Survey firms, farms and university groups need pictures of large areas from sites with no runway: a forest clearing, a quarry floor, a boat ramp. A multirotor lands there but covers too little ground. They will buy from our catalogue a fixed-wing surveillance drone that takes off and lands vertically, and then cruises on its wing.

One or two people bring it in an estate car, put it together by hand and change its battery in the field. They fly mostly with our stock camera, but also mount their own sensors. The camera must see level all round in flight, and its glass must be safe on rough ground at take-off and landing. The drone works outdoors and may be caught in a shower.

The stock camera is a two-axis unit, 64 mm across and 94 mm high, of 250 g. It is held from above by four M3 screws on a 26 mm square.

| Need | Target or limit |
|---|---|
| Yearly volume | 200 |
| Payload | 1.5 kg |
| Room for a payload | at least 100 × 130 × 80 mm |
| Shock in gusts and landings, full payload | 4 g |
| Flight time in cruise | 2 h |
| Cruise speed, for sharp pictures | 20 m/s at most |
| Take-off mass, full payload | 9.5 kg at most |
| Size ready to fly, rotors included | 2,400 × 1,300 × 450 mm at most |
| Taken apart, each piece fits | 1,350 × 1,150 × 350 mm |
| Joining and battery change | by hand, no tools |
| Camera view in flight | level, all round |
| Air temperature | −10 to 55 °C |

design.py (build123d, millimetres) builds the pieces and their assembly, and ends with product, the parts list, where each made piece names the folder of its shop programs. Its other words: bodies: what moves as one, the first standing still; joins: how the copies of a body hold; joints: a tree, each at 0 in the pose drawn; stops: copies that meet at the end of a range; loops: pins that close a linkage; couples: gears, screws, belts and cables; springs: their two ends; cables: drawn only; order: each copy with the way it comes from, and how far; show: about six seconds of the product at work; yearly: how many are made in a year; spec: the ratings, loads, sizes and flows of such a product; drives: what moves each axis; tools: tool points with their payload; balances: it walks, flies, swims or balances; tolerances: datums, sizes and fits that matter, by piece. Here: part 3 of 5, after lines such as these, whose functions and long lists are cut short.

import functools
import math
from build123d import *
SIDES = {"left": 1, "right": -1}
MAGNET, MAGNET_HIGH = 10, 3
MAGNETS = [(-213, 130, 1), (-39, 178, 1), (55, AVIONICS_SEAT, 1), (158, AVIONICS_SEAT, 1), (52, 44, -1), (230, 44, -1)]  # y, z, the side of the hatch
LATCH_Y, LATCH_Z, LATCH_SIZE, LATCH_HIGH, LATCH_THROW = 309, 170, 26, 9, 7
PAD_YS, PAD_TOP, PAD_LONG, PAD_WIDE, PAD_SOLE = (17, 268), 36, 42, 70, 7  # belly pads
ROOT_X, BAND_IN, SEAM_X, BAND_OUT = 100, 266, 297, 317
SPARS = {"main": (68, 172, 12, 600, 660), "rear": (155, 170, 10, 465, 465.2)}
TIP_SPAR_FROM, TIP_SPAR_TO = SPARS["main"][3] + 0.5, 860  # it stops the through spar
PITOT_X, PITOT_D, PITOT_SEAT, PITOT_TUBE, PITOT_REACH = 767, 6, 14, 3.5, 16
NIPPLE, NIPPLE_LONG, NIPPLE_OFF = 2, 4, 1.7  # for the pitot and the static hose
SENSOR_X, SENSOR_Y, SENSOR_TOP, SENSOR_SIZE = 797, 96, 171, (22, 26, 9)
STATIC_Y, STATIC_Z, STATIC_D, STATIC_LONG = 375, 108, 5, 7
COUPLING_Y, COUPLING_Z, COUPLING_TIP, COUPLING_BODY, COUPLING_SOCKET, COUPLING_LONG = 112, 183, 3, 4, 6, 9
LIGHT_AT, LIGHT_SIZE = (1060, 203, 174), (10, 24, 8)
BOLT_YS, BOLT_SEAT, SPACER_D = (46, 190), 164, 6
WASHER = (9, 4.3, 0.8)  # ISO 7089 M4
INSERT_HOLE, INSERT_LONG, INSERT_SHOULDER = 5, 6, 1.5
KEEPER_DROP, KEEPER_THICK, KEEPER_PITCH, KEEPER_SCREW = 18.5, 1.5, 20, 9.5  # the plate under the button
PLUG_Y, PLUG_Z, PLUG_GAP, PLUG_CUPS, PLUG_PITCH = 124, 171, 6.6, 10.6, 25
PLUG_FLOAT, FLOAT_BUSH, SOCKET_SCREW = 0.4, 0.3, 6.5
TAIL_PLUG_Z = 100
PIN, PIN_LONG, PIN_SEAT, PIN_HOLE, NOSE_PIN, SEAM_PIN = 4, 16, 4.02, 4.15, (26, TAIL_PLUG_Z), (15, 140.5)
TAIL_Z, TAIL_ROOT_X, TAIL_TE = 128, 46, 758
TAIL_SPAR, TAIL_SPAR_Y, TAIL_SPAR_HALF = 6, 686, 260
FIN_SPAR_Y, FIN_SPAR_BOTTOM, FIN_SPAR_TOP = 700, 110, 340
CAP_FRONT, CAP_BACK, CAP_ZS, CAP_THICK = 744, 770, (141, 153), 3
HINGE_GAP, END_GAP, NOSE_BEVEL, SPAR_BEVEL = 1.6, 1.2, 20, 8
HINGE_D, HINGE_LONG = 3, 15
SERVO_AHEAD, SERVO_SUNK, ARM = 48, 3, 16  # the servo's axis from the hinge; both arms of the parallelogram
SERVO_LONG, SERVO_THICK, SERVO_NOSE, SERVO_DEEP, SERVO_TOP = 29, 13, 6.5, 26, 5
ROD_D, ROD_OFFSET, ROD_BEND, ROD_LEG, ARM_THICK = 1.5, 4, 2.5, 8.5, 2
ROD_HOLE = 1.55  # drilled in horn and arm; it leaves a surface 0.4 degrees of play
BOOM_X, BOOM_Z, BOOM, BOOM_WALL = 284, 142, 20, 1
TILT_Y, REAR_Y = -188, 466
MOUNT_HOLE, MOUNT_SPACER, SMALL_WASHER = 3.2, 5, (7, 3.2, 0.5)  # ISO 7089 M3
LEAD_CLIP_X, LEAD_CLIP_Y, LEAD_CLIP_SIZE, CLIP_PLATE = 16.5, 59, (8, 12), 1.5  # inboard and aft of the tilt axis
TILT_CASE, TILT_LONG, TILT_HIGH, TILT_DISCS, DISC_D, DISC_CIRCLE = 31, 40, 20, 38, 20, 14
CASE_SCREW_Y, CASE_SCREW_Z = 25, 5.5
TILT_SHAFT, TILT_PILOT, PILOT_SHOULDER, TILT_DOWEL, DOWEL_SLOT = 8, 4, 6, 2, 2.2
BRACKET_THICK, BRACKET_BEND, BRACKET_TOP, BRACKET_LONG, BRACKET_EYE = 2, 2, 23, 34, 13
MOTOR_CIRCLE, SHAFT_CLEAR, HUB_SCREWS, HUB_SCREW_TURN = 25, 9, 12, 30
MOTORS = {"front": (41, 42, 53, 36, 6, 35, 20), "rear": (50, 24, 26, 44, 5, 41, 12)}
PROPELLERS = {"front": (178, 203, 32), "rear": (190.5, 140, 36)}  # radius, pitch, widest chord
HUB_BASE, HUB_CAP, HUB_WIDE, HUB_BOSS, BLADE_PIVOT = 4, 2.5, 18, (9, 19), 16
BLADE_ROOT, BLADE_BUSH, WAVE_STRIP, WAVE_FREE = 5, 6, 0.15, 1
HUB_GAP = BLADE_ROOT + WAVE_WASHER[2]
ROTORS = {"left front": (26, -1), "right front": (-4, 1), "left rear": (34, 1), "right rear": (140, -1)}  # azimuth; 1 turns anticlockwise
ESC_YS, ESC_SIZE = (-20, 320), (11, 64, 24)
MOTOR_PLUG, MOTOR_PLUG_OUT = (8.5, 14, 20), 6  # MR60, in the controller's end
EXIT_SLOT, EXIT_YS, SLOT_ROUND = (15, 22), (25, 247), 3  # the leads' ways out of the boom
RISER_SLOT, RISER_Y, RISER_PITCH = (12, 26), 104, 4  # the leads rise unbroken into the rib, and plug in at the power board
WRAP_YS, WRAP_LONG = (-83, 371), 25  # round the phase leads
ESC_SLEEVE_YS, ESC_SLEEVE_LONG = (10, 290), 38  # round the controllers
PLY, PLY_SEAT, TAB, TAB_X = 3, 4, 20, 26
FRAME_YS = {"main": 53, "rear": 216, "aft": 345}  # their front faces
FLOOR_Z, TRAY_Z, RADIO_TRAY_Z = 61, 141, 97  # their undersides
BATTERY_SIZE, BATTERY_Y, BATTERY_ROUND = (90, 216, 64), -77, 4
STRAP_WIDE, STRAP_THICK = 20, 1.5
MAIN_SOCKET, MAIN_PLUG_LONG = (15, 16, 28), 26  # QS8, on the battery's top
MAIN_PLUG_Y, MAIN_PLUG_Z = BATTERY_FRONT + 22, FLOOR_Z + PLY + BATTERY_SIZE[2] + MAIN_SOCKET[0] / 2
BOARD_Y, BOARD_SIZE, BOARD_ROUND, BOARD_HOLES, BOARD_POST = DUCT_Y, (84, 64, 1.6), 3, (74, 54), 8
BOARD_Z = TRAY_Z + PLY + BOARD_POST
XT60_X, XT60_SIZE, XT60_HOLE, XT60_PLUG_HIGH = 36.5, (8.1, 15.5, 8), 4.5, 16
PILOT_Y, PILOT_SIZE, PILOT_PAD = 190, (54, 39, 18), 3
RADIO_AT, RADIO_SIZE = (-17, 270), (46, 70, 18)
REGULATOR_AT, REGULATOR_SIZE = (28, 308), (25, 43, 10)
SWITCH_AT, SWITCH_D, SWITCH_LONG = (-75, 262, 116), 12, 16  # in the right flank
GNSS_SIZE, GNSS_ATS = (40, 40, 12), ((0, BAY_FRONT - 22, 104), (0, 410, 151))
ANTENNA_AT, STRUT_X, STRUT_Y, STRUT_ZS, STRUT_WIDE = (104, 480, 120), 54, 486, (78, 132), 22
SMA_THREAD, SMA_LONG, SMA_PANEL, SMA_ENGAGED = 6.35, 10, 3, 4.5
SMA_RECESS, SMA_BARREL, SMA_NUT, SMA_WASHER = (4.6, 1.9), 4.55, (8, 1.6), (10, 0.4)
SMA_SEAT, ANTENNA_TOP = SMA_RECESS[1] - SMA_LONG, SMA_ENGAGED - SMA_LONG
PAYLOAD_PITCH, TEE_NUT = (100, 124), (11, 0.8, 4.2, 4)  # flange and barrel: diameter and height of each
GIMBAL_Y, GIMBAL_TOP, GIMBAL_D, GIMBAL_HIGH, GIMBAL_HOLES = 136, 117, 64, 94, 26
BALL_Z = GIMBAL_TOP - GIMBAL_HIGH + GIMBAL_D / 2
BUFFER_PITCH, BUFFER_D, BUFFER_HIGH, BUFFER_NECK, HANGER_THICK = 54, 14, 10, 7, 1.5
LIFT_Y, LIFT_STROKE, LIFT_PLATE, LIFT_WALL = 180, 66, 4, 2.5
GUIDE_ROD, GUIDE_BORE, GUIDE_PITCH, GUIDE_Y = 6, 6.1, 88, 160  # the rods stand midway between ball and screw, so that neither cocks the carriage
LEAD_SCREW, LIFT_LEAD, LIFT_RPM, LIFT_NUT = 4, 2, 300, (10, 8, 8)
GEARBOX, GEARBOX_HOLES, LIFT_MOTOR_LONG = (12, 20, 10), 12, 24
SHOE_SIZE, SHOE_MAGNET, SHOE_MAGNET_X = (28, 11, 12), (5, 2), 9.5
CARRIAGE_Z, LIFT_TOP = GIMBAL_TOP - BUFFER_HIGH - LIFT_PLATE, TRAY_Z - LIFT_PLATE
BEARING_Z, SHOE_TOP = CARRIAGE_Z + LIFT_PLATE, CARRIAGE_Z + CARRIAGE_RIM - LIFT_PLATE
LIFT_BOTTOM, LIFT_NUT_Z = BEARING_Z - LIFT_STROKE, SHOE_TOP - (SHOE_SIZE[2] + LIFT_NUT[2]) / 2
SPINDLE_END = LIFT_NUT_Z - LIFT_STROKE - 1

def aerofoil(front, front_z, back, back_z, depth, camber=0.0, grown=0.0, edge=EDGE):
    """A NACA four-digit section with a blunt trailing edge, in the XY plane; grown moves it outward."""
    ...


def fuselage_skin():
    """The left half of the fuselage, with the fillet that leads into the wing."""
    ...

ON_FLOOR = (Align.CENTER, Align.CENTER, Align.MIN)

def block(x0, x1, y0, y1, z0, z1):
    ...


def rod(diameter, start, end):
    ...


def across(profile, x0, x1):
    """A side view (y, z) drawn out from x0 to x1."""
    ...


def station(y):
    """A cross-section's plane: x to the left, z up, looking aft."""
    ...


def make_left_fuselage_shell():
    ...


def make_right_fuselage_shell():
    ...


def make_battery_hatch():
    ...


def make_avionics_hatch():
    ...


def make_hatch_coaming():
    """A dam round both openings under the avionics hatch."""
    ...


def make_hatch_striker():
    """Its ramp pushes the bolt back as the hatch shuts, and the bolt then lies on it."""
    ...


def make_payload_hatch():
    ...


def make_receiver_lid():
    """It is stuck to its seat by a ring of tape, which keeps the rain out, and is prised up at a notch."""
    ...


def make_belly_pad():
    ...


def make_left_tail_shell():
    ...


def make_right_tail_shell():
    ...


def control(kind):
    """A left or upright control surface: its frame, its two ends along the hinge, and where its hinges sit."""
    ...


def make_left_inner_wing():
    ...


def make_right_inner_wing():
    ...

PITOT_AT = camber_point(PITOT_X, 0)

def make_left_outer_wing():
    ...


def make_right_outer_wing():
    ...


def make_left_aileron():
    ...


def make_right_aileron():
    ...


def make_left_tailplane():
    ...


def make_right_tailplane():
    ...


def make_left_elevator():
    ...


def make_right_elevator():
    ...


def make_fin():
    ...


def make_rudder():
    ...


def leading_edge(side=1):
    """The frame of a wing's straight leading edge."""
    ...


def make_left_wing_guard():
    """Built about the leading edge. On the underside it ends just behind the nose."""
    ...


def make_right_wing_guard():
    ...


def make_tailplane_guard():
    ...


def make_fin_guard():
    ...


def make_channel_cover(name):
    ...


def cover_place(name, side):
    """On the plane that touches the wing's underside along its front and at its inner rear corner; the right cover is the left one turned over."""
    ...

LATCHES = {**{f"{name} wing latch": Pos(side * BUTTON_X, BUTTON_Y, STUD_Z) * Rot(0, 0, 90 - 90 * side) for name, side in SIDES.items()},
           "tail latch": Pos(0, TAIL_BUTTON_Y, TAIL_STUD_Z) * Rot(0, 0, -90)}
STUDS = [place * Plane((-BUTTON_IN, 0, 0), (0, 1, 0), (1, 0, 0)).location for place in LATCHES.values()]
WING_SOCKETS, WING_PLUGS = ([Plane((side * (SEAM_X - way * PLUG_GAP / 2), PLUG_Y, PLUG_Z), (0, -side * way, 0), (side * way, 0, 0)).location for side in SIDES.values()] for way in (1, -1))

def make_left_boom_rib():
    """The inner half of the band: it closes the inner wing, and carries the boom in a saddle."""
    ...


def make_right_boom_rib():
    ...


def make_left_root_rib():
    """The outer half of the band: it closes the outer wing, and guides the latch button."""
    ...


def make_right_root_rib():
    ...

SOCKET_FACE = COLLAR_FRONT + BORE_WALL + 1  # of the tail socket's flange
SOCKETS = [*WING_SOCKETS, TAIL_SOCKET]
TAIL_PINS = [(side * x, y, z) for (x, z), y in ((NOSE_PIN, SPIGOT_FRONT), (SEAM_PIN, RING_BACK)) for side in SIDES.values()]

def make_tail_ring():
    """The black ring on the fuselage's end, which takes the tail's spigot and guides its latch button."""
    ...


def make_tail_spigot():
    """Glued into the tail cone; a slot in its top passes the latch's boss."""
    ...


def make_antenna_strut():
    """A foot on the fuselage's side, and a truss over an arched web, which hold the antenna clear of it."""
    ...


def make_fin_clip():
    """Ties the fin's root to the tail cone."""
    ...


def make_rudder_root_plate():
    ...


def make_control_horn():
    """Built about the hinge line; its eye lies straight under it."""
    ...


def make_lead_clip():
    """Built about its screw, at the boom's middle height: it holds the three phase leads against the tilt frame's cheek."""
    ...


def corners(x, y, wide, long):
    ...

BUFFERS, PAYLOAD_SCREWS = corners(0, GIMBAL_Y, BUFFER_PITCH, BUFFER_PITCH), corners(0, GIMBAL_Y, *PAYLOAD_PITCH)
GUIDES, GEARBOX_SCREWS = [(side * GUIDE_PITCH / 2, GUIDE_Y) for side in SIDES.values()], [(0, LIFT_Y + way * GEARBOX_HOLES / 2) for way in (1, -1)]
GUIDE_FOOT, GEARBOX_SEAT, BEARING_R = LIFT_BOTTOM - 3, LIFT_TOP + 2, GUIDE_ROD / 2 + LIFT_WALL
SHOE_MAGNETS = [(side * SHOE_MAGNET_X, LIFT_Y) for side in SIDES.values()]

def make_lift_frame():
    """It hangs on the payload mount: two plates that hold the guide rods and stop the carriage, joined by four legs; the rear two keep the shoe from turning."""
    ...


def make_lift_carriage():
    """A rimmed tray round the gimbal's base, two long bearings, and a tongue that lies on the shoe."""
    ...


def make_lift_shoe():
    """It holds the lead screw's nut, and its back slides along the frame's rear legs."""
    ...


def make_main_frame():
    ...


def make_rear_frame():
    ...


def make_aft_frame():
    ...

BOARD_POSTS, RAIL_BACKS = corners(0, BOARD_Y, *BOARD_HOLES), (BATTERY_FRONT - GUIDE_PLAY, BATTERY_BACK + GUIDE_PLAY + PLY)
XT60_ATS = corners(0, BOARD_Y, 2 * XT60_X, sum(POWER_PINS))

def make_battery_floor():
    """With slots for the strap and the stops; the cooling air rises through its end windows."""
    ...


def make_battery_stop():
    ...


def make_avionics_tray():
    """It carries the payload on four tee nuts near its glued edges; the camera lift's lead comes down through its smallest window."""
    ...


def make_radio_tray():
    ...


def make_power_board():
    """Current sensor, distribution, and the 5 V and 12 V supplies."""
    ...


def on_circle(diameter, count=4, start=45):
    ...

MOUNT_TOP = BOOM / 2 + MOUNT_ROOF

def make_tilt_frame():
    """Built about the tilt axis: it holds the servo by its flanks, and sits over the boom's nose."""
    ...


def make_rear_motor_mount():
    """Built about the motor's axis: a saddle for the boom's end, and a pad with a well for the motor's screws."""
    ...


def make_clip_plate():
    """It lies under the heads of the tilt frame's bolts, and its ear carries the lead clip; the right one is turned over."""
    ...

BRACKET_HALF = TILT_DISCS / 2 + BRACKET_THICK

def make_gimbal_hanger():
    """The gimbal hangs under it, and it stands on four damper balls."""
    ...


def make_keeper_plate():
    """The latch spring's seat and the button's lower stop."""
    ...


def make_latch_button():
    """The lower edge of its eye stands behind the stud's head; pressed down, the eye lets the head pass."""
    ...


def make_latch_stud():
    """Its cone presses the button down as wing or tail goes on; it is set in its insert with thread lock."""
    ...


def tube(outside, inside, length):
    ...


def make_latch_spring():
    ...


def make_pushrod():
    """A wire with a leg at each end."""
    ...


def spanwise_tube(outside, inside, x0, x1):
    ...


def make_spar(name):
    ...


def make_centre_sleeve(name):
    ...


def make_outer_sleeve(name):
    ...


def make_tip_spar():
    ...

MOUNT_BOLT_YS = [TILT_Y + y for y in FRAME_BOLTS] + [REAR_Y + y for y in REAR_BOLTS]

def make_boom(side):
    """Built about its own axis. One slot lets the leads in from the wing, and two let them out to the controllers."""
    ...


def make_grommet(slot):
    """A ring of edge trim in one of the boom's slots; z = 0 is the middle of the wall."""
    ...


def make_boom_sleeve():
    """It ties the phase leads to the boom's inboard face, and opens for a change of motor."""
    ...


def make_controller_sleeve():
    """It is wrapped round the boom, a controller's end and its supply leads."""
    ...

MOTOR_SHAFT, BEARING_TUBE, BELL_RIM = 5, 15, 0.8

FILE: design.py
BELL_SEAMS = {"front": (10, 32), "rear": (10, 17)}  # where the steel rim meets the aluminium


def make_motor_base(kind):
    """With the tube that holds its two ball bearings."""
    _, top, _, base, high, _, stack = MOTORS[kind]
    with BuildPart() as part:
        Cylinder(base / 2, high, align=ON_FLOOR)
        chamfer(part.edges().group_by(Axis.Z)[0], 1)
        Cylinder(BEARING_TUBE / 2, high + stack + 3, align=ON_FLOOR)
        with Locations((0, 0, high)):
            with PolarLocations(MOTOR_CIRCLE / 2, 4, 45):
                Hole(1.5)
            with PolarLocations(base / 2 - 5, 4):
                Hole(2.5)
        Cylinder(MOTOR_SHAFT / 2 + 0.03, top, align=ON_FLOOR, mode=Mode.SUBTRACT)
    return part.part


def make_motor_stator(kind):
    """Twelve wound teeth."""
    _, _, _, _, high, stator, stack = MOTORS[kind]
    with BuildPart() as part:
        with BuildSketch(Plane.XY.offset(high + 2)):
            Circle(stator / 2)
            with PolarLocations(stator / 2, 12, 15):
                Rectangle(stator - BEARING_TUBE - 6, 1.4, mode=Mode.SUBTRACT)
        extrude(amount=stack)
        with BuildSketch(Plane.XY.offset(high + 0.5)):
            with PolarLocations((stator + BEARING_TUBE + 4) / 4, 12):
                RectangleRounded((stator - BEARING_TUBE) / 2 - 4.5, 3.8, 1.2)
        extrude(amount=stack + 3)
        Cylinder(BEARING_TUBE / 2, 60, mode=Mode.SUBTRACT)
    return part.part


HUB_HOLES, SHAFT_END = on_circle(HUB_SCREWS, 2, HUB_SCREW_TURN), 4


def make_motor_bell(kind):
    """Steel rim with fourteen magnets, vented top, propeller seat and shaft."""
    d, top, seat, _, high, stator, stack = MOTORS[kind]
    roof, tip = top - 2.5, seat + HUB_BASE + BLADE_ROOT
    adapter = [(13, top), (13, top + 2), (9, top + 3), (9, seat - 3), (12, seat - 2.5), (12, seat)] if kind == "front" else [(11, top), (11, seat)]
    with BuildPart() as part:
        with BuildSketch(Plane.XZ):
            Polygon((0, 0.5), (MOTOR_SHAFT / 2, 0.5), (MOTOR_SHAFT / 2, roof), (d / 2 - 3, roof), (d / 2 - 1.5, roof - 2), (d / 2 - 1.5, high + BELL_RIM),
                    (d / 2, high + BELL_RIM), (d / 2, top - 3.5), (d / 2 - 3, top), *adapter, (SHAFT_END / 2, seat), (SHAFT_END / 2, tip), (0, tip), align=None)
            with Locations(*[(d / 2, z) for z in BELL_SEAMS[kind]]):
                Rectangle(1, 0.8, mode=Mode.SUBTRACT)
        revolve(axis=Axis.Z)
        with BuildSketch(Plane.XY.offset(high + 2)):
            with PolarLocations(stator / 2 + 0.3, 14):
                Rectangle((d - stator) / 2 - 1, 6, align=(Align.MIN, Align.CENTER))
        extrude(amount=stack)
        with BuildSketch(Plane.XY.offset(top)):  # vents: in the front motor's shoulder, in the rear motor's top
            if kind == "front":
                with PolarLocations(d / 2 - 1.5, 6, 30):
                    RectangleRounded(9, 13, 3)
            else:
                with PolarLocations((d / 2 + 8.5) / 2, 6, 30):
                    SlotOverall(d / 4, d / 2 - 16, rotation=90)
        extrude(amount=-7 if kind == "front" else -3.5, mode=Mode.SUBTRACT)
        with Locations(*[(x, y, seat) for x, y in HUB_HOLES]):
            Hole(1.5, 4.5)
    return part.part


def hub_plate(thick, holes):
    with BuildPart() as plate:
        with BuildSketch():
            SlotCenterToCenter(2 * BLADE_PIVOT, 13)
            Circle(HUB_WIDE / 2 + 1)
            for x, y, diameter in holes:
                with Locations((x, y), (-x, -y)):
                    Circle(diameter / 2, mode=Mode.SUBTRACT)
        extrude(amount=thick)
    return plate.part


def make_propeller_hub():
    """Two screws beside the axis carry the torque, so it serves for either hand; two more pinch the shaft in its boss."""
    with BuildPart() as hub:
        add(hub_plate(HUB_BASE, [(*HUB_HOLES[0], 3.2), (BLADE_PIVOT, 0, 3)]))
        with BuildSketch(Plane.XY.offset(HUB_BASE)):
            RectangleRounded(*HUB_BOSS, 2.5)
            with Locations(*HUB_HOLES):
                Circle(3.1, mode=Mode.SUBTRACT)
        extrude(amount=HUB_GAP - 0.2)
        Hole(SHAFT_END / 2 + 0.025)
        add(rod(3, (0, -HUB_WIDE, HUB_BASE + BLADE_ROOT / 2), (0, HUB_WIDE, HUB_BASE + BLADE_ROOT / 2)), mode=Mode.SUBTRACT)
    return hub.part


def make_hub_cap():
    return hub_plate(HUB_CAP, [(0, 0, 6), (BLADE_PIVOT, 0, 3.1)])


# share of the radius, share of the widest chord, thickness, rise or, below zero, droop
BLADE_ROWS = [(0.22, 0.7, 4.2, 0), (0.31, 0.97, 3.8, 0), (0.42, 1, 3.3, 0), (0.55, 0.9, 2.8, 0.5), (0.68, 0.76, 2.3, 1), (0.8, 0.62, 1.9, 1.5),
              (0.9, 0.5, 1.6, 1.8), (0.96, 0.42, 1.4, 0.4), (1, 0.26, 1.1, -5)]


def make_blade(kind, hand):
    """Built about the rotor's axis, along x; hand 1 turns anticlockwise."""
    radius, pitch, widest = PROPELLERS[kind]
    rows = [(BLADE_PIVOT + 3, 11, 0, 3.6, 0), (BLADE_PIVOT + 9, 12.5, 0.03, 3.8, 0)]
    rows += [(share * (radius - 0.5), widest * chord, min(math.atan(pitch / (2 * math.pi * share * radius)), 0.46), thick, droop) for share, chord, thick, droop in BLADE_ROWS]
    with BuildPart() as blade:
        loft([Plane.YZ.offset(r) * aerofoil(-0.42 * chord * math.cos(angle), rise + 0.42 * chord * math.sin(angle), 0.58 * chord * math.cos(angle),
                                            rise - 0.58 * chord * math.sin(angle), thick, 0.03, edge=0.5) for r, chord, angle, thick, rise in rows])
        with Locations((BLADE_PIVOT, 0, 0)):
            Cylinder(7.5, BLADE_ROOT)
            Hole(BLADE_BUSH / 2 + 0.05)
    return blade.part.mirror(Plane.XZ) if hand > 0 else blade.part


def housing(size, radius=2):
    """A unit's case, standing on z = 0."""
    with BuildPart() as case:
        Box(*size, align=ON_FLOOR)
        fillet(case.edges().filter_by(Axis.Z), radius)
    return case.part


def make_speed_controller():
    """Built about its middle, in its shrink wrap; the motor's socket lies in its -y end."""
    thick, long, high = ESC_SIZE
    wide, deep, tall = MOTOR_PLUG
    with BuildPart() as case:
        Box(thick, long, high)
        fillet(case.edges().filter_by(Axis.Y), 3)
        chamfer(case.faces().filter_by(Axis.Y).edges(), 0.8)
        with Locations((0, -long / 2, 0)):
            Box(wide - 0.08, 2 * (deep - MOTOR_PLUG_OUT), tall, mode=Mode.SUBTRACT)
    return case.part


def make_motor_plug():
    with BuildPart() as plug:
        Box(*MOTOR_PLUG)
        chamfer(plug.edges().filter_by(Axis.Y).group_by(Axis.Z)[-1], 2.5)  # its key
    return plug.part


# ---------------------------------------------------------------- bought: servos and linkage

DISC_GAP = 0.5
PILOT_SEAT = BRACKET_HALF + 0.4 - PILOT_SHOULDER  # the shoulder screws seat in the shaft, their heads clear of the cheeks


def make_tilt_servo_case():
    with BuildPart() as case:
        with Locations((0, (TILT_LONG - TILT_HIGH) / 2, 0)):
            Box(TILT_CASE, TILT_LONG, TILT_HIGH)
        fillet(case.edges().filter_by(Axis.X), 2)
        Cylinder(TILT_SHAFT / 2 + 0.03, TILT_CASE, rotation=(0, 90, 0), mode=Mode.SUBTRACT)
        for way in (1, -1):
            with Locations(Plane.YZ.offset(way * (TILT_CASE / 2 - 2.5))):
                with Locations((CASE_SCREW_Y, CASE_SCREW_Z), (CASE_SCREW_Y, -CASE_SCREW_Z)):
                    Cylinder(1.25, 5, mode=Mode.SUBTRACT)
        with Locations((0, CASE_SCREW_Y, TILT_HIGH / 2)):
            Hole(1.25, 5)
    return case.part


def servo_disc(way):
    with BuildPart() as disc:
        with BuildSketch(Plane.YZ.offset(way * (TILT_CASE / 2 + DISC_GAP))):
            Circle(DISC_D / 2)
        extrude(amount=way * ((TILT_DISCS - TILT_CASE) / 2 - DISC_GAP))
        chamfer(disc.edges().filter_by(GeomType.CIRCLE).sort_by(Axis.X)[-(way > 0)], 0.6)
        add([rod(2.5, (0, y, z), (way * TILT_DISCS, y, z)) for y, z in on_circle(DISC_CIRCLE)], mode=Mode.SUBTRACT)
    return disc.part


def make_tilt_servo_output():
    """The shaft, with its driven disc."""
    with BuildPart() as output:
        add(servo_disc(1))
        add(rod(TILT_SHAFT, (DISC_GAP - TILT_DISCS / 2, 0, 0), (TILT_DISCS / 2, 0, 0)))
        for way in (1, -1):
            add([rod(d, (way * x, 0, 0), (way * TILT_DISCS, 0, 0)) for d, x in ((TILT_PILOT, PILOT_SEAT), (3, PILOT_SEAT - 9))], mode=Mode.SUBTRACT)
        add(rod(TILT_DOWEL + 0.02, (0, 0, -DISC_CIRCLE / 2), (TILT_DISCS, 0, -DISC_CIRCLE / 2)), mode=Mode.SUBTRACT)
    return output.part


def make_tilt_servo_idler():
    """It slides on the shaft's other end: pushed in to fit the bracket, and then drawn out to its cheek."""
    with BuildPart() as idler:
        add(servo_disc(-1))
        Cylinder(TILT_SHAFT / 2 + 0.02, TILT_DISCS, rotation=(0, 90, 0), mode=Mode.SUBTRACT)
    return idler.part

def make_servo_case():
    """Built about the output's axis, x = 0 in the arm."""
    with BuildPart() as case:
        add(block(-SERVO_TOP - SERVO_DEEP, -SERVO_TOP, SERVO_NOSE - SERVO_LONG, SERVO_NOSE, -SERVO_THICK / 2, SERVO_THICK / 2))
        fillet(case.edges().filter_by(Axis.X), 1)
        add(block(-SERVO_TOP - 7, -SERVO_TOP - 5, SERVO_NOSE - SERVO_LONG - 5, SERVO_NOSE + 5, -6, 6))
        for y in (SERVO_NOSE + 2.5, SERVO_NOSE - SERVO_LONG - 2.5):
            add(rod(2, (-SERVO_TOP - 8, y, 0), (-SERVO_TOP - 4, y, 0)), mode=Mode.SUBTRACT)
        add(rod(11, (-SERVO_TOP, 0, 0), (-3, 0, 0)))
        add(rod(4.86, (-9, 0, 0), (0, 0, 0)), mode=Mode.SUBTRACT)
    return case.part


def make_servo_arm():
    """The output spline with its arm."""
    with BuildPart() as arm:
        with BuildSketch(Plane.YZ):
            Circle(4)
            Polygon((3.8, 0), (2.6, -ARM), (-2.6, -ARM), (-3.8, 0), align=None)
            with Locations((0, -ARM)):
                Circle(2.6)
            with Locations((0, -ARM), (0, 4 - ARM)):
                Circle(ROD_HOLE / 2, mode=Mode.SUBTRACT)
        extrude(amount=ARM_THICK / 2, both=True)
        add(rod(4.8, (-8.9, 0, 0), (0, 0, 0)))
        add(rod(7, (-2.8, 0, 0), (0, 0, 0)))
    return arm.part


def make_hinge_fork():
    """The fixed half of a hinge point, with the pin."""
    with BuildPart() as fork:
        add(rod(HINGE_D - 0.1, (0, -HINGE_LONG, 0), (0, -HINGE_GAP, 0)))
        with BuildSketch(Plane.YZ):
            Circle(1)
            Rectangle(HINGE_GAP + 0.5, 2, align=(Align.MAX, Align.CENTER))
        extrude(amount=1, both=True)
        add(block(-0.45, 0.45, -HINGE_GAP, 2, -2, 2), mode=Mode.SUBTRACT)
        add(rod(0.8, (-0.6, 0, 0), (0.6, 0, 0)))
    return fork.part


def make_hinge_tongue():
    with BuildPart() as tongue:
        add(rod(HINGE_D - 0.1, (0, HINGE_GAP, 0), (0, HINGE_LONG, 0)))
        with BuildSketch(Plane.YZ):
            Circle(1)
            Rectangle(HINGE_GAP + 0.5, 2, align=(Align.MIN, Align.CENTER))
            Circle(0.43, mode=Mode.SUBTRACT)
        extrude(amount=0.4, both=True)
    return tongue.part


def make_rod_keeper():
    """A push-on clip; its sprung teeth are drawn as a plain bore."""
    with BuildPart() as clip:
        with BuildSketch(Plane.YZ.offset(-ARM_THICK / 2 - 0.4)):
            Circle(3)
            Circle(ROD_D / 2 - 0.04, mode=Mode.SUBTRACT)
        extrude(amount=-0.6)
    return clip.part


# ---------------------------------------------------------------- bought: payload and electrics

BALL_HALF, YOKE_TOP = 22, 40


def make_gimbal_base():
    """Built about the ball's middle: the pan motor's housing."""
    top = GIMBAL_TOP - BALL_Z
    with BuildPart() as base:
        add(rod(54, (0, 0, YOKE_TOP + 0.5), (0, 0, top)))
        chamfer(base.edges().group_by(Axis.Z)[-1], 2)
        add(rod(20.1, (0, 0, YOKE_TOP), (0, 0, YOKE_TOP + 12)), mode=Mode.SUBTRACT)
        with Locations((0, 0, top)):
            with GridLocations(GIMBAL_HOLES, GIMBAL_HOLES, 2, 2):
                Hole(1.5, 6)
    return base.part


def make_gimbal_yoke():
    r = GIMBAL_D / 2
    with BuildPart() as yoke:
        Sphere(r)
        Cylinder(r, YOKE_TOP, align=ON_FLOOR)
        chamfer(yoke.edges().group_by(Axis.Z)[-1], 3)
        add(block(-BALL_HALF - 0.5, BALL_HALF + 0.5, -r - 1, r + 1, -r - 1, r + 1), mode=Mode.SUBTRACT)
        Cylinder(5.05, 2 * BALL_HALF + 12, rotation=(0, 90, 0), mode=Mode.SUBTRACT)
        add(rod(20, (0, 0, YOKE_TOP), (0, 0, YOKE_TOP + 11.9)))
    return yoke.part


def make_camera_ball():
    """With the windows of the zoom camera and the thermal camera."""
    r = GIMBAL_D / 2
    with BuildPart() as ball:
        Sphere(r, rotation=(0, 90, 0))
        Box(2 * BALL_HALF, GIMBAL_D, GIMBAL_D, mode=Mode.INTERSECT)
        Cylinder(5, 2 * BALL_HALF + 11.8, rotation=(0, 90, 0))
        for x, diameter in ((-8, 22), (12, 14)):
            add(rod(diameter, (x, -r - 1, 0), (x, -24, 0)), mode=Mode.SUBTRACT)
    return ball.part


def make_lift_motor():
    """Built about the screw's axis, under its seat: worm gearbox, motor, and encoder with driver."""
    wide, long, high = GEARBOX
    with BuildPart() as motor_case:
        add(block(-wide / 2, wide / 2, -long / 2, long / 2, -high, 0))
        with BuildSketch(station(-long / 2)):
            with Locations((0, -high / 2)):
                RectangleRounded(wide, high - 0.4, 3.5)
        extrude(amount=LIFT_MOTOR_LONG)
        add(rod(LEAD_SCREW + 0.06, (0, 0, -high), (0, 0, -2)), mode=Mode.SUBTRACT)
        with GridLocations(0, GEARBOX_HOLES, 1, 2):
            Hole(1.25, 4.5)
    return motor_case.part


def make_lift_screw():
    """Its thread is drawn plain."""
    with BuildPart() as spindle:
        Cylinder(LEAD_SCREW / 2, LIFT_TOP - SPINDLE_END - 2.1, align=ON_FLOOR)
        chamfer(spindle.edges().group_by(Axis.Z)[0], 0.5)
    return spindle.part


def make_lift_nut():
    with BuildPart() as nut:
        Box(*LIFT_NUT, align=ON_FLOOR)
        Hole(LEAD_SCREW / 2 + 0.03)
    return nut.part


def make_guide_rod():
    with BuildPart() as shaft:
        Cylinder(GUIDE_ROD / 2, TRAY_Z - GUIDE_FOOT, align=ON_FLOOR)
        chamfer(shaft.edges().filter_by(GeomType.CIRCLE), 0.5)
    return shaft.part


def make_battery():
    """In its hard wrap; its socket is the grip by which its nose is lifted."""
    with BuildPart() as pack:
        Box(*BATTERY_SIZE, align=ON_FLOOR)
        fillet(pack.edges().filter_by(Axis.Y).group_by(Axis.Z)[-1], BATTERY_ROUND)
    return pack.part


def make_cross_strap():
    """Round the battery and through the floor; it closes in the hatch's opening."""
    wide, _, high = BATTERY_SIZE
    with BuildPart() as strap:
        for grown, mode in ((STRAP_THICK, Mode.ADD), (0, Mode.SUBTRACT)):
            with BuildSketch(Plane.XZ) as loop:
                with Locations((0, (high - PLY) / 2)):
                    Rectangle(wide + 2 * grown, high + PLY + 2 * grown)
                fillet(loop.vertices().group_by(Axis.Y)[-1], BATTERY_ROUND + grown)
            extrude(amount=STRAP_WIDE / 2, both=True, mode=mode)
    return strap.part


def keyed(wide, long, z0, z1):
    """A connector's body along z; two corners at its minus end are cut off."""
    with BuildPart() as body:
        add(block(-wide / 2, wide / 2, -long / 2, long / 2, z0, z1))
        chamfer(body.edges().filter_by(Axis.Z).group_by(Axis.Y)[-1], wide / 3)
    return body.part


def make_battery_socket():
    """z = 0 is its mouth."""
    wide, deep, long = MAIN_SOCKET
    with BuildPart() as socket:
        add(block(-wide / 2, wide / 2, -long / 2, long / 2, -deep, 0))
        add(keyed(wide - 3, long - 3, 2 - deep, 0), mode=Mode.SUBTRACT)
    return socket.part


def make_battery_plug():
    wide, deep, long = MAIN_SOCKET
    with BuildPart() as plug:
        add(keyed(wide, long, 0, MAIN_PLUG_LONG))
        add(keyed(wide - 2.94, long - 3, 2.5 - deep, 0))
        with Locations((0, 0, MAIN_PLUG_LONG / 2)):  # its grip
            with GridLocations(wide, 0, 2, 1):
                Box(2, long - 12, MAIN_PLUG_LONG - 8, mode=Mode.SUBTRACT)
    return plug.part


def make_xt60_socket():
    wide, long, high = XT60_SIZE
    with BuildPart() as socket:
        add(keyed(wide, long, 0, high))
        add(keyed(wide - 2, long - 2, high, high + 7.5))
    return socket.part


def make_xt60_plug():
    """Its leads leave at the side, under a cap."""
    wide, long, _ = XT60_SIZE
    with BuildPart() as plug:
        add(keyed(wide, long, 0, XT60_PLUG_HIGH))
        add(keyed(wide - 2.06, long - 2, 0, 8), mode=Mode.SUBTRACT)
    return plug.part


def d_sub(shell, hollow, hole):
    """A DE-9: z = 0 is the flange's face; its nine solder cups are below."""
    with BuildPart() as plug:
        with BuildSketch():
            RectangleRounded(31, 12.6, 1)
            with GridLocations(PLUG_PITCH, 0, 2, 1):
                Circle(hole / 2, mode=Mode.SUBTRACT)
        extrude(amount=-1)
        with BuildSketch():
            RectangleRounded(19.2, 10.2, 2)
        extrude(amount=-6)
        with BuildSketch():
            with Locations(*[(2.77 * k / 2, 1.42 * (-1) ** k) for k in range(-4, 5)]):
                Circle(0.7)
        extrude(amount=-PLUG_CUPS)
        with BuildSketch():
            RectangleRounded(*shell, 2.4)
            if hollow:
                RectangleRounded(*hollow, 2, mode=Mode.SUBTRACT)
        extrude(amount=PLUG_GAP - 0.4)
    return plug.part


def make_d_sub_socket():
    """The screws clamp its two bushes, on which the flange floats; bushes and flange are drawn as one."""
    with BuildPart() as socket:
        add(d_sub((16.4, 7.9), None, 2.3))
        with GridLocations(PLUG_PITCH, 0, 2, 1):
            add(tube(5, 2.3, FLOAT_BUSH))
    return socket.part


def make_d_sub_plug():
    return d_sub((17.8, 9.3), (16.6, 8.1), 3.1)


PORT_PITCH, SIDE_PORT_Z, TOP_PORT_Y, TOP_PORT_DEEP = 9, 6, 12, 3


def make_autopilot():
    """Its sockets lie in both sides and in the top, in the hatch's opening."""
    wide, _, high = PILOT_SIZE
    with BuildPart() as case:
        add(housing(PILOT_SIZE, 2))
        with Locations((0, 0, SIDE_PORT_Z)):
            with GridLocations(wide, PORT_PITCH, 2, 4):
                Box(1.6, 7.5, 5, mode=Mode.SUBTRACT)
        with Locations((0, TOP_PORT_Y, high)):
            with GridLocations(PORT_PITCH, 0, 5, 1):
                Box(7.5, 5, 2 * TOP_PORT_DEEP, mode=Mode.SUBTRACT)
    return case.part


def make_radio():
    wide, long, high = RADIO_SIZE
    with BuildPart() as case:
        add(housing(RADIO_SIZE, 3))
        with Locations((0, 0, high)):  # cooling fins
            with GridLocations(5, 0, 8, 1):
                Box(2.5, long - 12, 8, mode=Mode.SUBTRACT)
    return case.part


def make_arming_switch():
    with BuildPart() as switch:
        add(rod(SWITCH_D, (0, 0, -SWITCH_LONG), (0, 0, 0)))
        Cylinder(7, 1.5, align=ON_FLOOR)
        Cylinder(4.5, 4, align=ON_FLOOR)
    return switch.part


def make_antenna():
    """It hangs under its SMA socket."""
    with BuildPart() as antenna:
        add(rod(11, (0, 0, -46), (0, 0, ANTENNA_TOP)))
        fillet(antenna.edges().group_by(Axis.Z)[0], 3)
        add(rod(4, (0, 0, -54), (0, 0, -45)))
        add(rod(SMA_THREAD, (0, 0, -SMA_LONG - 2), (0, 0, ANTENNA_TOP)), mode=Mode.SUBTRACT)
        add(rod(SMA_BARREL, (0, 0, -SMA_LONG - 2), (0, 0, SMA_SEAT)))
    return antenna.part


def make_sma_socket():
    with BuildPart() as socket:
        with BuildSketch():
            RegularPolygon(4.5, 6, major_radius=False)
        extrude(amount=3)
        add(rod(SMA_THREAD, (0, 0, -SMA_LONG), (0, 0, 7)))
        add(rod(SMA_RECESS[0], (0, 0, -SMA_LONG), (0, 0, SMA_SEAT)), mode=Mode.SUBTRACT)
    return socket.part


def make_sma_nut():
    """z = 0 is the face of its toothed washer, which is drawn plain."""
    (flats, high), (washer, thick) = SMA_NUT, SMA_WASHER
    with BuildPart() as nut:
        add(hexagon(flats, thick + high, SMA_THREAD))
        add(tube(washer, SMA_THREAD, thick))
    return nut.part


def make_pitot_probe():
    """Along y, from the leading edge. Its mouth is flared, so that it takes the whole pressure in a slanting flow."""
    end = PITOT_SEAT + NIPPLE_LONG
    with BuildPart() as probe:
        with BuildSketch():
            Polygon((1.5, -PITOT_REACH), (PITOT_TUBE / 2, -PITOT_REACH), (PITOT_TUBE / 2, 0), (PITOT_D / 2 - 0.05, 0), (PITOT_D / 2 - 0.05, PITOT_SEAT),
                    (NIPPLE / 2, PITOT_SEAT), (NIPPLE / 2, end), (0.6, end), (0.6, 3.5 - PITOT_REACH), align=None)
        revolve(axis=Axis.Y)
    return probe.part


def air_fitting(outline, bore=((0.6, 0),)):
    """A turned fitting along z, with a hose nipple below it. outline and bore: radius and z, rising."""
    low = outline[0][1]
    with BuildPart() as fitting:
        with BuildSketch(Plane.XZ):
            Polygon((0.6, low - NIPPLE_LONG), (NIPPLE / 2, low - NIPPLE_LONG), (NIPPLE / 2, low), *outline, *reversed(bore), align=None)
        revolve(axis=Axis.Z)
    return fitting.part


def make_static_port():
    """z = 0 is the skin."""
    return air_fitting([(STATIC_D / 2, -STATIC_LONG), (STATIC_D / 2, 0)])


def make_static_nipple():
    """z = 0 is the wing's seam."""
    body, tip, reach = COUPLING_BODY / 2, COUPLING_TIP / 2, COUPLING_LONG - 2
    return air_fitting([(body, -reach), (body, 0), (tip, 0), (tip, reach - 1.5), (tip - 0.6, reach)], [(0.6, reach)])


def make_static_socket():
    """z = 0 is the wing's seam. Its soft lip gives as the nipple finds it, and is drawn as the nipple stretches it."""
    body, tip = COUPLING_SOCKET / 2, COUPLING_TIP / 2
    return air_fitting([(body, -COUPLING_LONG), (body, 0)], [(0.6, 1.5 - COUPLING_LONG), (tip, 1.5 - COUPLING_LONG), (tip, -2), (tip + 0.9, 0)])


def make_pitot_collar():
    with BuildPart() as collar:
        Cone(PITOT_D / 2 + 1, PITOT_D / 2 - 0.5, 4, align=ON_FLOOR)
        Hole(PITOT_TUBE / 2 + 0.02)
    return collar.part


def make_airspeed_sensor():
    """Its two ports look toward -x."""
    face = -SENSOR_SIZE[0] / 2
    with BuildPart() as sensor:
        add(housing(SENSOR_SIZE))
        add([rod(NIPPLE, (face - NIPPLE_LONG, y, 2), (face, y, 2)) for y in (NIPPLE_OFF, -NIPPLE_OFF)])
        add([rod(1.2, (face - NIPPLE_LONG, y, 2), (0, y, 2)) for y in (NIPPLE_OFF, -NIPPLE_OFF)], mode=Mode.SUBTRACT)
    return sensor.part


def make_tip_light():
    with BuildPart() as light:
        Box(*LIGHT_SIZE)
        fillet(light.edges().filter_by(Axis.Y), 2.5)
        with GridLocations(LIGHT_SIZE[0], 10, 2, 2):  # its lenses
            Cylinder(2.2, 1.6, rotation=(0, 90, 0), mode=Mode.SUBTRACT)
    return light.part


def make_hatch_latch_case():
    with BuildPart() as case:
        add(housing((LATCH_SIZE, LATCH_SIZE, LATCH_HIGH), 2))
        add(block(-5.1, 5.1, -LATCH_SIZE, 4 + LATCH_THROW, 2.9, 6.1), mode=Mode.SUBTRACT)
        add(block(-4.1, 4.1, -7, -1 + LATCH_THROW, 6, LATCH_HIGH + 1), mode=Mode.SUBTRACT)
        with Locations((0, 0, LATCH_HIGH)):
            with GridLocations(LATCH_SIZE - 7, LATCH_SIZE - 7, 2, 2):
                CounterSinkHole(1, 1.8, 3)
    return case.part


def make_hatch_latch_bolt():
    tip = -LATCH_SIZE / 2 - LATCH_THROW + 0.5
    with BuildPart() as bolt:
        add(across([(tip, 3), (4, 3), (4, 6), (tip + 2.5, 6), (tip, 3.6)], -5, 5))
        add(block(-4, 4, -7, -1, 6, LATCH_HIGH + 1.5))
    return bolt.part


# ---------------------------------------------------------------- bought: fasteners

def screw(d, length, head, high, dome=True, key=None):
    """ISO 7380 with a dome, else ISO 4762."""
    with BuildPart() as part:
        with BuildSketch(Plane.XZ):
            crown = [(head / 2, 0.15 * high), (0.4 * head, 0.65 * high), (0.22 * head, high)] if dome else [(head / 2, high - 0.3), (head / 2 - 0.3, high)]
            Polygon((0, -length), (0.38 * d, -length), (d / 2, 0.12 * d - length), (d / 2, 0), (head / 2, 0), *crown, (0, high), align=None)
        revolve(axis=Axis.Z)
        with BuildSketch(Plane.XY.offset(high)):
            RegularPolygon((key or 0.64 * d) / 2, 6, major_radius=False)
        extrude(amount=-0.6 * high, mode=Mode.SUBTRACT)
    return part.part


def make_button_screw(d, length):
    return screw(d, length, *{2.5: (4.7, 1.4), 3: (5.7, 1.65)}[d])


def make_tapping_screw(d, length):
    with BuildPart() as part:
        with BuildSketch(Plane.XZ):
            Polygon((0, -length), (0.1 * d, -length), (d / 2, 0.8 * d - length), (d / 2, 0), (0.95 * d, 0), (0.95 * d, 0.48 * d), (0.63 * d, 0.83 * d), (0, 0.83 * d), align=None)
        revolve(axis=Axis.Z)
    return part.part


def make_shoulder_screw():
    """z = 0 is the shoulder's seat."""
    with BuildPart() as part:
        add(Pos(0, 0, PILOT_SHOULDER) * screw(TILT_PILOT - 0.03, PILOT_SHOULDER, 7, 3, False, 2))
        add(rod(3, (0, 0, -7), (0, 0, 0)))
    return part.part


def make_dowel(d, length):
    with BuildPart() as pin:
        Cylinder(d / 2, length, align=ON_FLOOR)
        chamfer(pin.edges().filter_by(GeomType.CIRCLE), d / 10)
    return pin.part


def hexagon(flats, high, bore):
    with BuildPart() as part:
        with BuildSketch():
            RegularPolygon(flats / 2, 6, major_radius=False)
            Circle(bore / 2, mode=Mode.SUBTRACT)
        extrude(amount=high)
    return part.part


def make_lock_nut(d):
    flats, high, collar, top = {3: (5.5, 2.4, 5.2, 4), 4: (7, 3.2, 6.4, 5)}[d]
    with BuildPart() as nut:
        add(hexagon(flats, high, d))
        add(tube(collar, d, top))
    return nut.part


def make_insert():
    with BuildPart() as insert:
        add(tube(INSERT_HOLE, 4, -INSERT_LONG))
    return insert.part


def make_buffer():
    """A hollow ball, as the gimbal's weight squeezes it, with a barbed neck at each end."""
    seat = BUFFER_HIGH / 2
    with BuildPart() as buffer:
        with BuildSketch(Plane.XZ):
            for radius, high, mode in ((BUFFER_D / 2, seat, Mode.ADD), (BUFFER_D / 2 - 1.2, seat - 1, Mode.SUBTRACT)):
                with BuildSketch(mode=mode):
                    Circle(radius)
                    Rectangle(radius, 2 * high, align=(Align.MIN, Align.CENTER), mode=Mode.INTERSECT)
            for way in (1, -1):
                neck = [(2, seat), (BUFFER_NECK / 2, seat), (BUFFER_NECK / 2, seat + HANGER_THICK), (BUFFER_NECK / 2 + 0.8, seat + HANGER_THICK),
                        (BUFFER_NECK / 2 - 0.3, seat + HANGER_THICK + 2), (2, seat + HANGER_THICK + 2)]
                Polygon(*[(r, way * z) for r, z in neck[::way]], align=None)
            Rectangle(4, 2 * BUFFER_HIGH, mode=Mode.SUBTRACT)
        revolve(axis=Axis.Z)
    return buffer.part


def make_magnet(diameter=MAGNET, high=MAGNET_HIGH):
    with BuildPart() as magnet:
        Cylinder(diameter / 2, high, align=ON_FLOOR)
    return magnet.part


def make_tee_nut():
    """z = 0 is the underside of its flange; its prongs are left off."""
    flange, thick, barrel, long = TEE_NUT
    with BuildPart() as nut:
        add(tube(flange, 3, thick))
        add(tube(barrel, 3, -long))
    return nut.part


# ---------------------------------------------------------------- places

HERE, DOWN = Location(), Rot(180, 0, 0)
CONTROLS = {"left aileron": ("aileron", 1), "right aileron": ("aileron", -1), "left elevator": ("elevator", 1), "right elevator": ("elevator", -1), "rudder": ("rudder", -1)}


def sided(point, side):
    x, y, z = point
    return Vector(side * x, y, z)


def facing(at, way):
    """A place whose z points that way."""
    return Plane(at, z_dir=way).location


def control_point(name, at):
    kind, side = CONTROLS[name]
    return sided(control(kind)[0].from_local_coords(at), side)


def control_way(name, way):
    return (control_point(name, way) - control_point(name, (0, 0, 0))).normalized()


def on_control(name, at, turned, z=(0, 0, 1)):
    """A place in a control's frame. On the right the frame is mirrored, so one axis, about which the part is symmetric, is turned round."""
    side = CONTROLS[name][1]
    return Plane(control_point(name, at), control_way(name, (side if turned == "x" else 1, 0, 0)), control_way(name, z) * (side if turned == "z" else 1)).location


SERVO_AXIS, SERVO_EYE, HORN_EYE = (0, -SERVO_AHEAD, -SERVO_SUNK), (0, -SERVO_AHEAD, -SERVO_SUNK - ARM), (0, 0, -ARM)
HINGES = [(name, x) for name, (kind, _) in CONTROLS.items() for x in control(kind)[3]]
TILTS = [Pos(side * BOOM_X, TILT_Y, BOOM_Z) for side in SIDES.values()]
REARS = [Pos(side * BOOM_X, REAR_Y, BOOM_Z) for side in SIDES.values()]
MOTOR_SEATS = [place * Pos(0, 0, BRACKET_TOP) for place in TILTS] + [place * Pos(0, 0, MOUNT_TOP) for place in REARS]
BELLS = [place * Rot(0, 0, azimuth) for place, (azimuth, _) in zip(MOTOR_SEATS, ROTORS.values())]
HUBS = [place * Pos(0, 0, MOTORS[name.split()[1]][2]) for place, name in zip(BELLS, ROTORS)]
BLADES = [[place * Pos(0, 0, HUB_BASE + BLADE_ROOT / 2) * Rot(0, 0, turn) for turn in (0, 180)] for place in HUBS]
PIVOTS = [place * Pos(way * BLADE_PIVOT, 0, HUB_BASE) for place in HUBS for way in (1, -1)]
KEEPERS = [place * Pos(0, 0, -KEEPER_DROP - KEEPER_THICK) for place in LATCHES.values()]
BOLTS, MOUNT_BOLTS = ([(side * BOOM_X, y) for side in SIDES.values() for y in ys] for ys in (BOLT_YS, MOUNT_BOLT_YS))
LEAD_CLIPS = [Pos(side * (BOOM_X - LEAD_CLIP_X), TILT_Y + LEAD_CLIP_Y, BOOM_Z) * Rot(0, 0, 90 - 90 * side) for side in SIDES.values()]
BOOM_BOTTOM, TRAY_TOP, ESC_X = BOOM_Z - BOOM / 2, TRAY_Z + PLY, BOOM_X - BOOM / 2 - ESC_SIZE[0] / 2
CONTROLLERS = [Pos(side * ESC_X, y, BOOM_Z) * Rot(0, 0, turn) for side in SIDES.values() for y, turn in zip(ESC_YS, (0, 180))]
XT60S = [Pos(x, y, BOARD_Z + BOARD_SIZE[2]) * Rot(0, 0, 180 * (y < BOARD_Y)) for x, y in XT60_ATS]
MAIN_PLUG = Plane((0, MAIN_PLUG_Y, MAIN_PLUG_Z), (0, 0, 1), (0, 1, 0)).location
STATIC_X = fuselage_skin().find_intersection_points(Axis((0, STATIC_Y, STATIC_Z), (1, 0, 0)))[-1][0].X
BALL = Pos(0, GIMBAL_Y, BALL_Z)
FRAMES = {name: station(y + PLY).location for name, y in FRAME_YS.items()}

if __name__ == "__main__":
    short_screw, long_screw, servo_screw = make_button_screw(3, 6), make_button_screw(3, 8), make_button_screw(2.5, 5)
    small_washer, small_nut = tube(*SMALL_WASHER), make_lock_nut(3)
    assembly = Compound(children=[
        HERE * make_left_fuselage_shell(),  # Left fuselage shell-1
        HERE * make_right_fuselage_shell(),  # Right fuselage shell-1
        HERE * make_battery_hatch(),  # Battery hatch-1
        HERE * make_avionics_hatch(),  # Avionics hatch-1
        HERE * make_hatch_coaming(),  # Hatch coaming-1
        HERE * make_hatch_striker(),  # Hatch striker-1
        HERE * make_payload_hatch(),  # Payload hatch-1
        HERE * make_receiver_lid(),  # Receiver lid-1
        *[Pos(0, y, 0) * make_belly_pad() for y in PAD_YS],  # Belly pad
        *[facing((0, y, z), (0, 0, -side)) * make_magnet() for y, z, side in MAGNETS],  # Seat magnet
        *[facing((0, y, z), (0, 0, side)) * make_magnet() for y, z, side in MAGNETS],  # Hatch magnet
        Pos(0, LATCH_Y, LATCH_Z) * make_hatch_latch_case(),  # Hatch latch case-1
        Pos(0, LATCH_Y, LATCH_Z) * make_hatch_latch_bolt(),  # Hatch latch bolt-1
        FRAMES["main"] * make_main_frame(),  # Main frame-1
        FRAMES["rear"] * make_rear_frame(),  # Rear frame-1
        FRAMES["aft"] * make_aft_frame(),  # Aft frame-1
        Pos(0, 0, FLOOR_Z) * make_battery_floor(),  # Battery floor-1
        Pos(0, 0, TRAY_Z) * make_avionics_tray(),  # Avionics tray-1
        Pos(0, 0, RADIO_TRAY_Z) * make_radio_tray(),  # Radio tray-1
        Pos(0, BATTERY_Y, FLOOR_Z + PLY) * make_battery(),  # Battery-1
        Pos(0, BATTERY_Y, FLOOR_Z + PLY) * make_cross_strap(),  # Cross strap-1
        *[Pos(0, 0, FLOOR_Z + PLY) * station(y).location * make_battery_stop() for y in RAIL_BACKS],  # Battery stop
        MAIN_PLUG * make_battery_socket(),  # Battery socket-1
        MAIN_PLUG * make_battery_plug(),  # Battery plug-1
        Pos(0, BOARD_Y, BOARD_Z) * make_power_board(),  # Power board-1
        *[place * make_xt60_socket() for place in XT60S],  # Power socket
        *[place * Pos(0, 0, XT60_SIZE[2]) * make_xt60_plug() for place in XT60S],  # Power plug
        *[Pos(x, y, TRAY_TOP) * hexagon(5.5, BOARD_POST, 3) for x, y in BOARD_POSTS],  # Board standoff
        *[Pos(x, y, z) * turn * short_screw for z, turn in ((TRAY_Z, DOWN), (BOARD_Z + BOARD_SIZE[2], HERE)) for x, y in BOARD_POSTS],  # Board screw, thread lock
        Pos(0, PILOT_Y, TRAY_TOP) * housing((*PILOT_SIZE[:2], PILOT_PAD), 4),  # Damping pad-1
        Pos(0, PILOT_Y, TRAY_TOP + PILOT_PAD) * make_autopilot(),  # Autopilot-1
        Pos(*RADIO_AT, RADIO_TRAY_Z + PLY) * make_radio(),  # Radio-1
        Pos(*REGULATOR_AT, RADIO_TRAY_Z + PLY) * housing(REGULATOR_SIZE),  # Servo regulator-1
        facing(SWITCH_AT, (-1, 0, 0)) * make_arming_switch(),  # Arming switch-1
        *[Pos(at) * housing(GNSS_SIZE, 4) for at in GNSS_ATS],  # Satellite receiver
        HERE * make_antenna_strut(),  # Antenna strut-1
        Pos(ANTENNA_AT) * make_sma_socket(),  # Antenna socket-1
        Pos(ANTENNA_AT) * Pos(0, 0, -SMA_PANEL) * DOWN * make_sma_nut(),  # Antenna nut-1
        Pos(ANTENNA_AT) * make_antenna(),  # Antenna-1
        HERE * make_lift_frame(),  # Lift frame-1
        *[Pos(x, y, TRAY_TOP) * make_tee_nut() for x, y in PAYLOAD_SCREWS],  # Payload nut
        *[Pos(x, y, LIFT_TOP) * DOWN * small_washer for x, y in PAYLOAD_SCREWS],  # Payload washer
        *[Pos(x, y, LIFT_TOP - SMALL_WASHER[2]) * DOWN * long_screw for x, y in PAYLOAD_SCREWS],  # Payload screw, thread lock
        *[Pos(x, y, GUIDE_FOOT) * make_guide_rod() for x, y in GUIDES],  # Guide rod
        Pos(0, LIFT_Y, LIFT_TOP) * make_lift_motor(),  # Lift motor-1
        *[Pos(x, y, GEARBOX_SEAT) * servo_screw for x, y in GEARBOX_SCREWS],  # Lift motor screw, thread lock
        Pos(0, LIFT_Y, SPINDLE_END) * make_lift_screw(),  # Lift spindle-1
        Pos(0, LIFT_Y, LIFT_NUT_Z) * make_lift_nut(),  # Lift nut-1
        HERE * make_lift_carriage(),  # Lift carriage-1
        HERE * make_lift_shoe(),  # Lift shoe-1
        *[Pos(x, y, SHOE_TOP) * turn * make_magnet(*SHOE_MAGNET) for turn in (DOWN, HERE) for x, y in SHOE_MAGNETS],  # Lift magnet
        *[Pos(x, y, GIMBAL_TOP - BUFFER_HIGH / 2) * make_buffer() for x, y in BUFFERS],  # Gimbal buffer
        Pos(0, GIMBAL_Y, GIMBAL_TOP) * make_gimbal_hanger(),  # Gimbal hanger-1
        *[Pos(x, y, GIMBAL_TOP + HANGER_THICK) * short_screw for x, y in corners(0, GIMBAL_Y, GIMBAL_HOLES, GIMBAL_HOLES)],  # Gimbal screw, thread lock
        BALL * make_gimbal_base(),  # Gimbal base-1
        BALL * make_gimbal_yoke(),  # Gimbal yoke-1
        BALL * make_camera_ball(),  # Camera ball-1
        Pos(0, *SPARS["main"][:2]) * make_spar("main"),  # Main spar-1
        Pos(0, *SPARS["rear"][:2]) * make_spar("rear"),  # Rear spar-1
        Pos(0, *SPARS["main"][:2]) * make_centre_sleeve("main"),  # Main centre sleeve-1
        Pos(0, *SPARS["rear"][:2]) * make_centre_sleeve("rear"),  # Rear centre sleeve-1
        *[Pos(side * SEAM_X, *SPARS["main"][:2]) * Rot(0, 0, 90 - 90 * side) * make_outer_sleeve("main") for side in SIDES.values()],  # Main outer sleeve
        *[Pos(side * SEAM_X, *SPARS["rear"][:2]) * Rot(0, 0, 90 - 90 * side) * make_outer_sleeve("rear") for side in SIDES.values()],  # Rear outer sleeve
        *[Pos(side * TIP_SPAR_FROM, *SPARS["main"][:2]) * Rot(0, 0, 90 - 90 * side) * make_tip_spar() for side in SIDES.values()],  # Tip spar
        HERE * make_left_inner_wing(),  # Left inner wing-1
        HERE * make_right_inner_wing(),  # Right inner wing-1
        HERE * make_left_boom_rib(),  # Left boom rib-1
        HERE * make_right_boom_rib(),  # Right boom rib-1
        HERE * make_left_root_rib(),  # Left root rib-1
        HERE * make_right_root_rib(),  # Right root rib-1
        HERE * make_left_outer_wing(),  # Left outer wing-1
        HERE * make_right_outer_wing(),  # Right outer wing-1
        leading_edge(1).location * make_left_wing_guard(),  # Left wing guard-1
        leading_edge(-1).location * make_right_wing_guard(),  # Right wing guard-1
        *[cover_place("inner", side) * make_channel_cover("inner") for side in SIDES.values()],  # Inner channel cover
        *[cover_place("outer", side) * make_channel_cover("outer") for side in SIDES.values()],  # Outer channel cover
        HERE * make_left_aileron(),  # Left aileron-1
        HERE * make_right_aileron(),  # Right aileron-1
        *[place * Pos(0, 0, -INSERT_SHOULDER) * make_insert() for place in STUDS],  # Insert
        *[place * make_latch_stud() for place in STUDS],  # Latch stud
        *[place * make_latch_button() for place in LATCHES.values()],  # Latch button
        *[place * Pos(0, 0, KEEPER_THICK) * make_latch_spring() for place in KEEPERS],  # Latch spring
        *[place * make_keeper_plate() for place in KEEPERS],  # Keeper plate
        *[place * Pos(0, way * KEEPER_PITCH / 2, 0) * DOWN * make_tapping_screw(2.2, KEEPER_SCREW) for place in KEEPERS for way in (1, -1)],  # Keeper screw
        *[place * make_d_sub_socket() for place in SOCKETS],  # Signal socket
        *[place * Pos(way * PLUG_PITCH / 2, 0, FLOAT_BUSH) * make_tapping_screw(2.2, SOCKET_SCREW) for place in SOCKETS for way in (1, -1)],  # Socket screw
        *[place * make_d_sub_plug() for place in WING_PLUGS],  # Signal plug
        Plane((0, SOCKET_FACE + PLUG_GAP, TAIL_PLUG_Z), (-1, 0, 0), (0, -1, 0)).location * make_d_sub_plug(),  # Signal plug-3
        *[Pos(sided(PITOT_AT, side)) * make_pitot_probe() for side in SIDES.values()],  # Pitot probe
        *[facing(sided(PITOT_AT, side), (0, -1, 0)) * make_pitot_collar() for side in SIDES.values()],  # Pitot collar
        *[Pos(side * SENSOR_X, SENSOR_Y, SENSOR_TOP - SENSOR_SIZE[2]) * Rot(0, 0, 90 - 90 * side) * make_airspeed_sensor() for side in SIDES.values()],  # Airspeed sensor
        *[facing((side * STATIC_X, STATIC_Y, STATIC_Z), (side, 0, 0)) * make_static_port() for side in SIDES.values()],  # Static port
        *[facing((side * SEAM_X, COUPLING_Y, COUPLING_Z), (side, 0, 0)) * make_static_nipple() for side in SIDES.values()],  # Static nipple

        *[facing((side * SEAM_X, COUPLING_Y, COUPLING_Z), (-side, 0, 0)) * make_static_socket() for side in SIDES.values()],  # Static socket
        *[Pos(sided(LIGHT_AT, side)) * make_tip_light() for side in SIDES.values()],  # Tip light
        HERE * make_tail_ring(),  # Tail ring-1
        HERE * make_tail_spigot(),  # Tail spigot-1
        *[facing((x, y - PIN_LONG / 2, z), (0, 1, 0)) * make_dowel(PIN, PIN_LONG) for x, y, z in TAIL_PINS],  # Tail pin
        HERE * make_left_tail_shell(),  # Left tail shell-1
        HERE * make_right_tail_shell(),  # Right tail shell-1
        Pos(0, TAIL_SPAR_Y, TAIL_Z) * spanwise_tube(TAIL_SPAR, TAIL_SPAR - 2, -TAIL_SPAR_HALF, TAIL_SPAR_HALF),  # Tailplane spar-1
        Pos(0, FIN_SPAR_Y, FIN_SPAR_BOTTOM) * tube(TAIL_SPAR, TAIL_SPAR - 2, FIN_SPAR_TOP - FIN_SPAR_BOTTOM),  # Fin spar-1
        HERE * make_left_tailplane(),  # Left tailplane-1
        HERE * make_right_tailplane(),  # Right tailplane-1
        *[Pos(0, 0, TAIL_Z) * Rot(0, 90 - 90 * side, 0) * Pos(0, 0, -TAIL_Z) * make_tailplane_guard() for side in SIDES.values()],  # Tailplane guard
        HERE * make_left_elevator(),  # Left elevator-1
        HERE * make_right_elevator(),  # Right elevator-1
        HERE * make_fin(),  # Fin-1
        HERE * make_fin_guard(),  # Fin guard-1
        HERE * make_fin_clip(),  # Fin clip-1
        HERE * make_rudder(),  # Rudder-1
        *[Pos(0, 0, z) * make_rudder_root_plate() for z in CAP_ZS],  # Rudder root plate
        *[on_control(name, (x, 0, 0), "x") * make_hinge_fork() for name, x in HINGES],  # Hinge fork
        *[on_control(name, (x, 0, 0), "x") * make_hinge_tongue() for name, x in HINGES],  # Hinge tongue
        *[on_control(name, (0, 0, 0), "x") * make_control_horn() for name in CONTROLS],  # Control horn
        *[on_control(name, SERVO_AXIS, "z") * make_servo_case() for name in CONTROLS],  # Surface servo
        *[on_control(name, SERVO_AXIS, "y") * make_servo_arm() for name in CONTROLS],  # Servo arm
        *[on_control(name, SERVO_EYE, "z", (0, -SERVO_SUNK, SERVO_AHEAD)) * make_pushrod() for name in CONTROLS],  # Pushrod
        *[on_control(name, eye, "y") * make_rod_keeper() for name in CONTROLS for eye in (SERVO_EYE, HORN_EYE)],  # Rod keeper
        Pos(BOOM_X, 0, BOOM_Z) * make_boom(1),  # Left boom-1
        Pos(-BOOM_X, 0, BOOM_Z) * make_boom(-1),  # Right boom-1
        *[Pos(x, y, BOLT_SEAT + WASHER[2]) * screw(4, 40, 7, 4, False, 3) for x, y in BOLTS],  # Boom bolt
        *[Pos(x, y, BOOM_BOTTOM) * tube(SPACER_D, 4.3, BOOM - BOOM_WALL) for x, y in BOLTS],  # Boom spacer
        *[Pos(x, y, BOOM_Z + BOOM / 2) * tube(SPACER_D, 4.3, BOLT_SEAT - BOOM_Z - BOOM / 2) for x, y in BOLTS],  # Boom limiter
        *[Pos(x, y, BOLT_SEAT) * tube(*WASHER) for x, y in BOLTS],  # Head washer
        *[Pos(x, y, BOOM_BOTTOM) * DOWN * tube(*WASHER) for x, y in BOLTS],  # Boom washer
        *[Pos(x, y, BOOM_BOTTOM - WASHER[2]) * DOWN * make_lock_nut(4) for x, y in BOLTS],  # Boom nut
        *[Pos(side * BOOM_X, RISER_Y, BOOM_Z + (BOOM - BOOM_WALL) / 2) * make_grommet(RISER_SLOT) for side in SIDES.values()],  # Riser grommet
        *[Pos(side * (BOOM_X - (BOOM - BOOM_WALL) / 2), y, BOOM_Z) * Rot(0, 90, 0) * make_grommet(EXIT_SLOT) for side in SIDES.values() for y in EXIT_YS],  # Exit grommet
        *[Pos(side * BOOM_X, y, BOOM_Z) * Rot(0, 0, 90 - 90 * side) * make_boom_sleeve() for side in SIDES.values() for y in WRAP_YS],  # Boom sleeve
        *[place * make_speed_controller() for place in CONTROLLERS],  # Speed controller
        *[Pos(side * BOOM_X, y, BOOM_Z) * Rot(0, 0, 90 - 90 * side) * make_controller_sleeve() for side in SIDES.values() for y in ESC_SLEEVE_YS],  # Controller sleeve
        *[place * Pos(0, (MOTOR_PLUG[1] - ESC_SIZE[1]) / 2 - MOTOR_PLUG_OUT, 0) * make_motor_plug() for place in CONTROLLERS],  # Motor plug
        *[place * make_tilt_frame() for place in TILTS],  # Tilt frame
        *[place * make_rear_motor_mount() for place in REARS],  # Rear motor mount
        *[place * Pos(0, 0, MOUNT_TOP + CLIP_PLATE * (side < 0)) * Rot(0, 90 - 90 * side, 0) * make_clip_plate() for place, side in zip(TILTS, SIDES.values())],  # Clip plate
        *[place * make_lead_clip() for place in LEAD_CLIPS],  # Lead clip
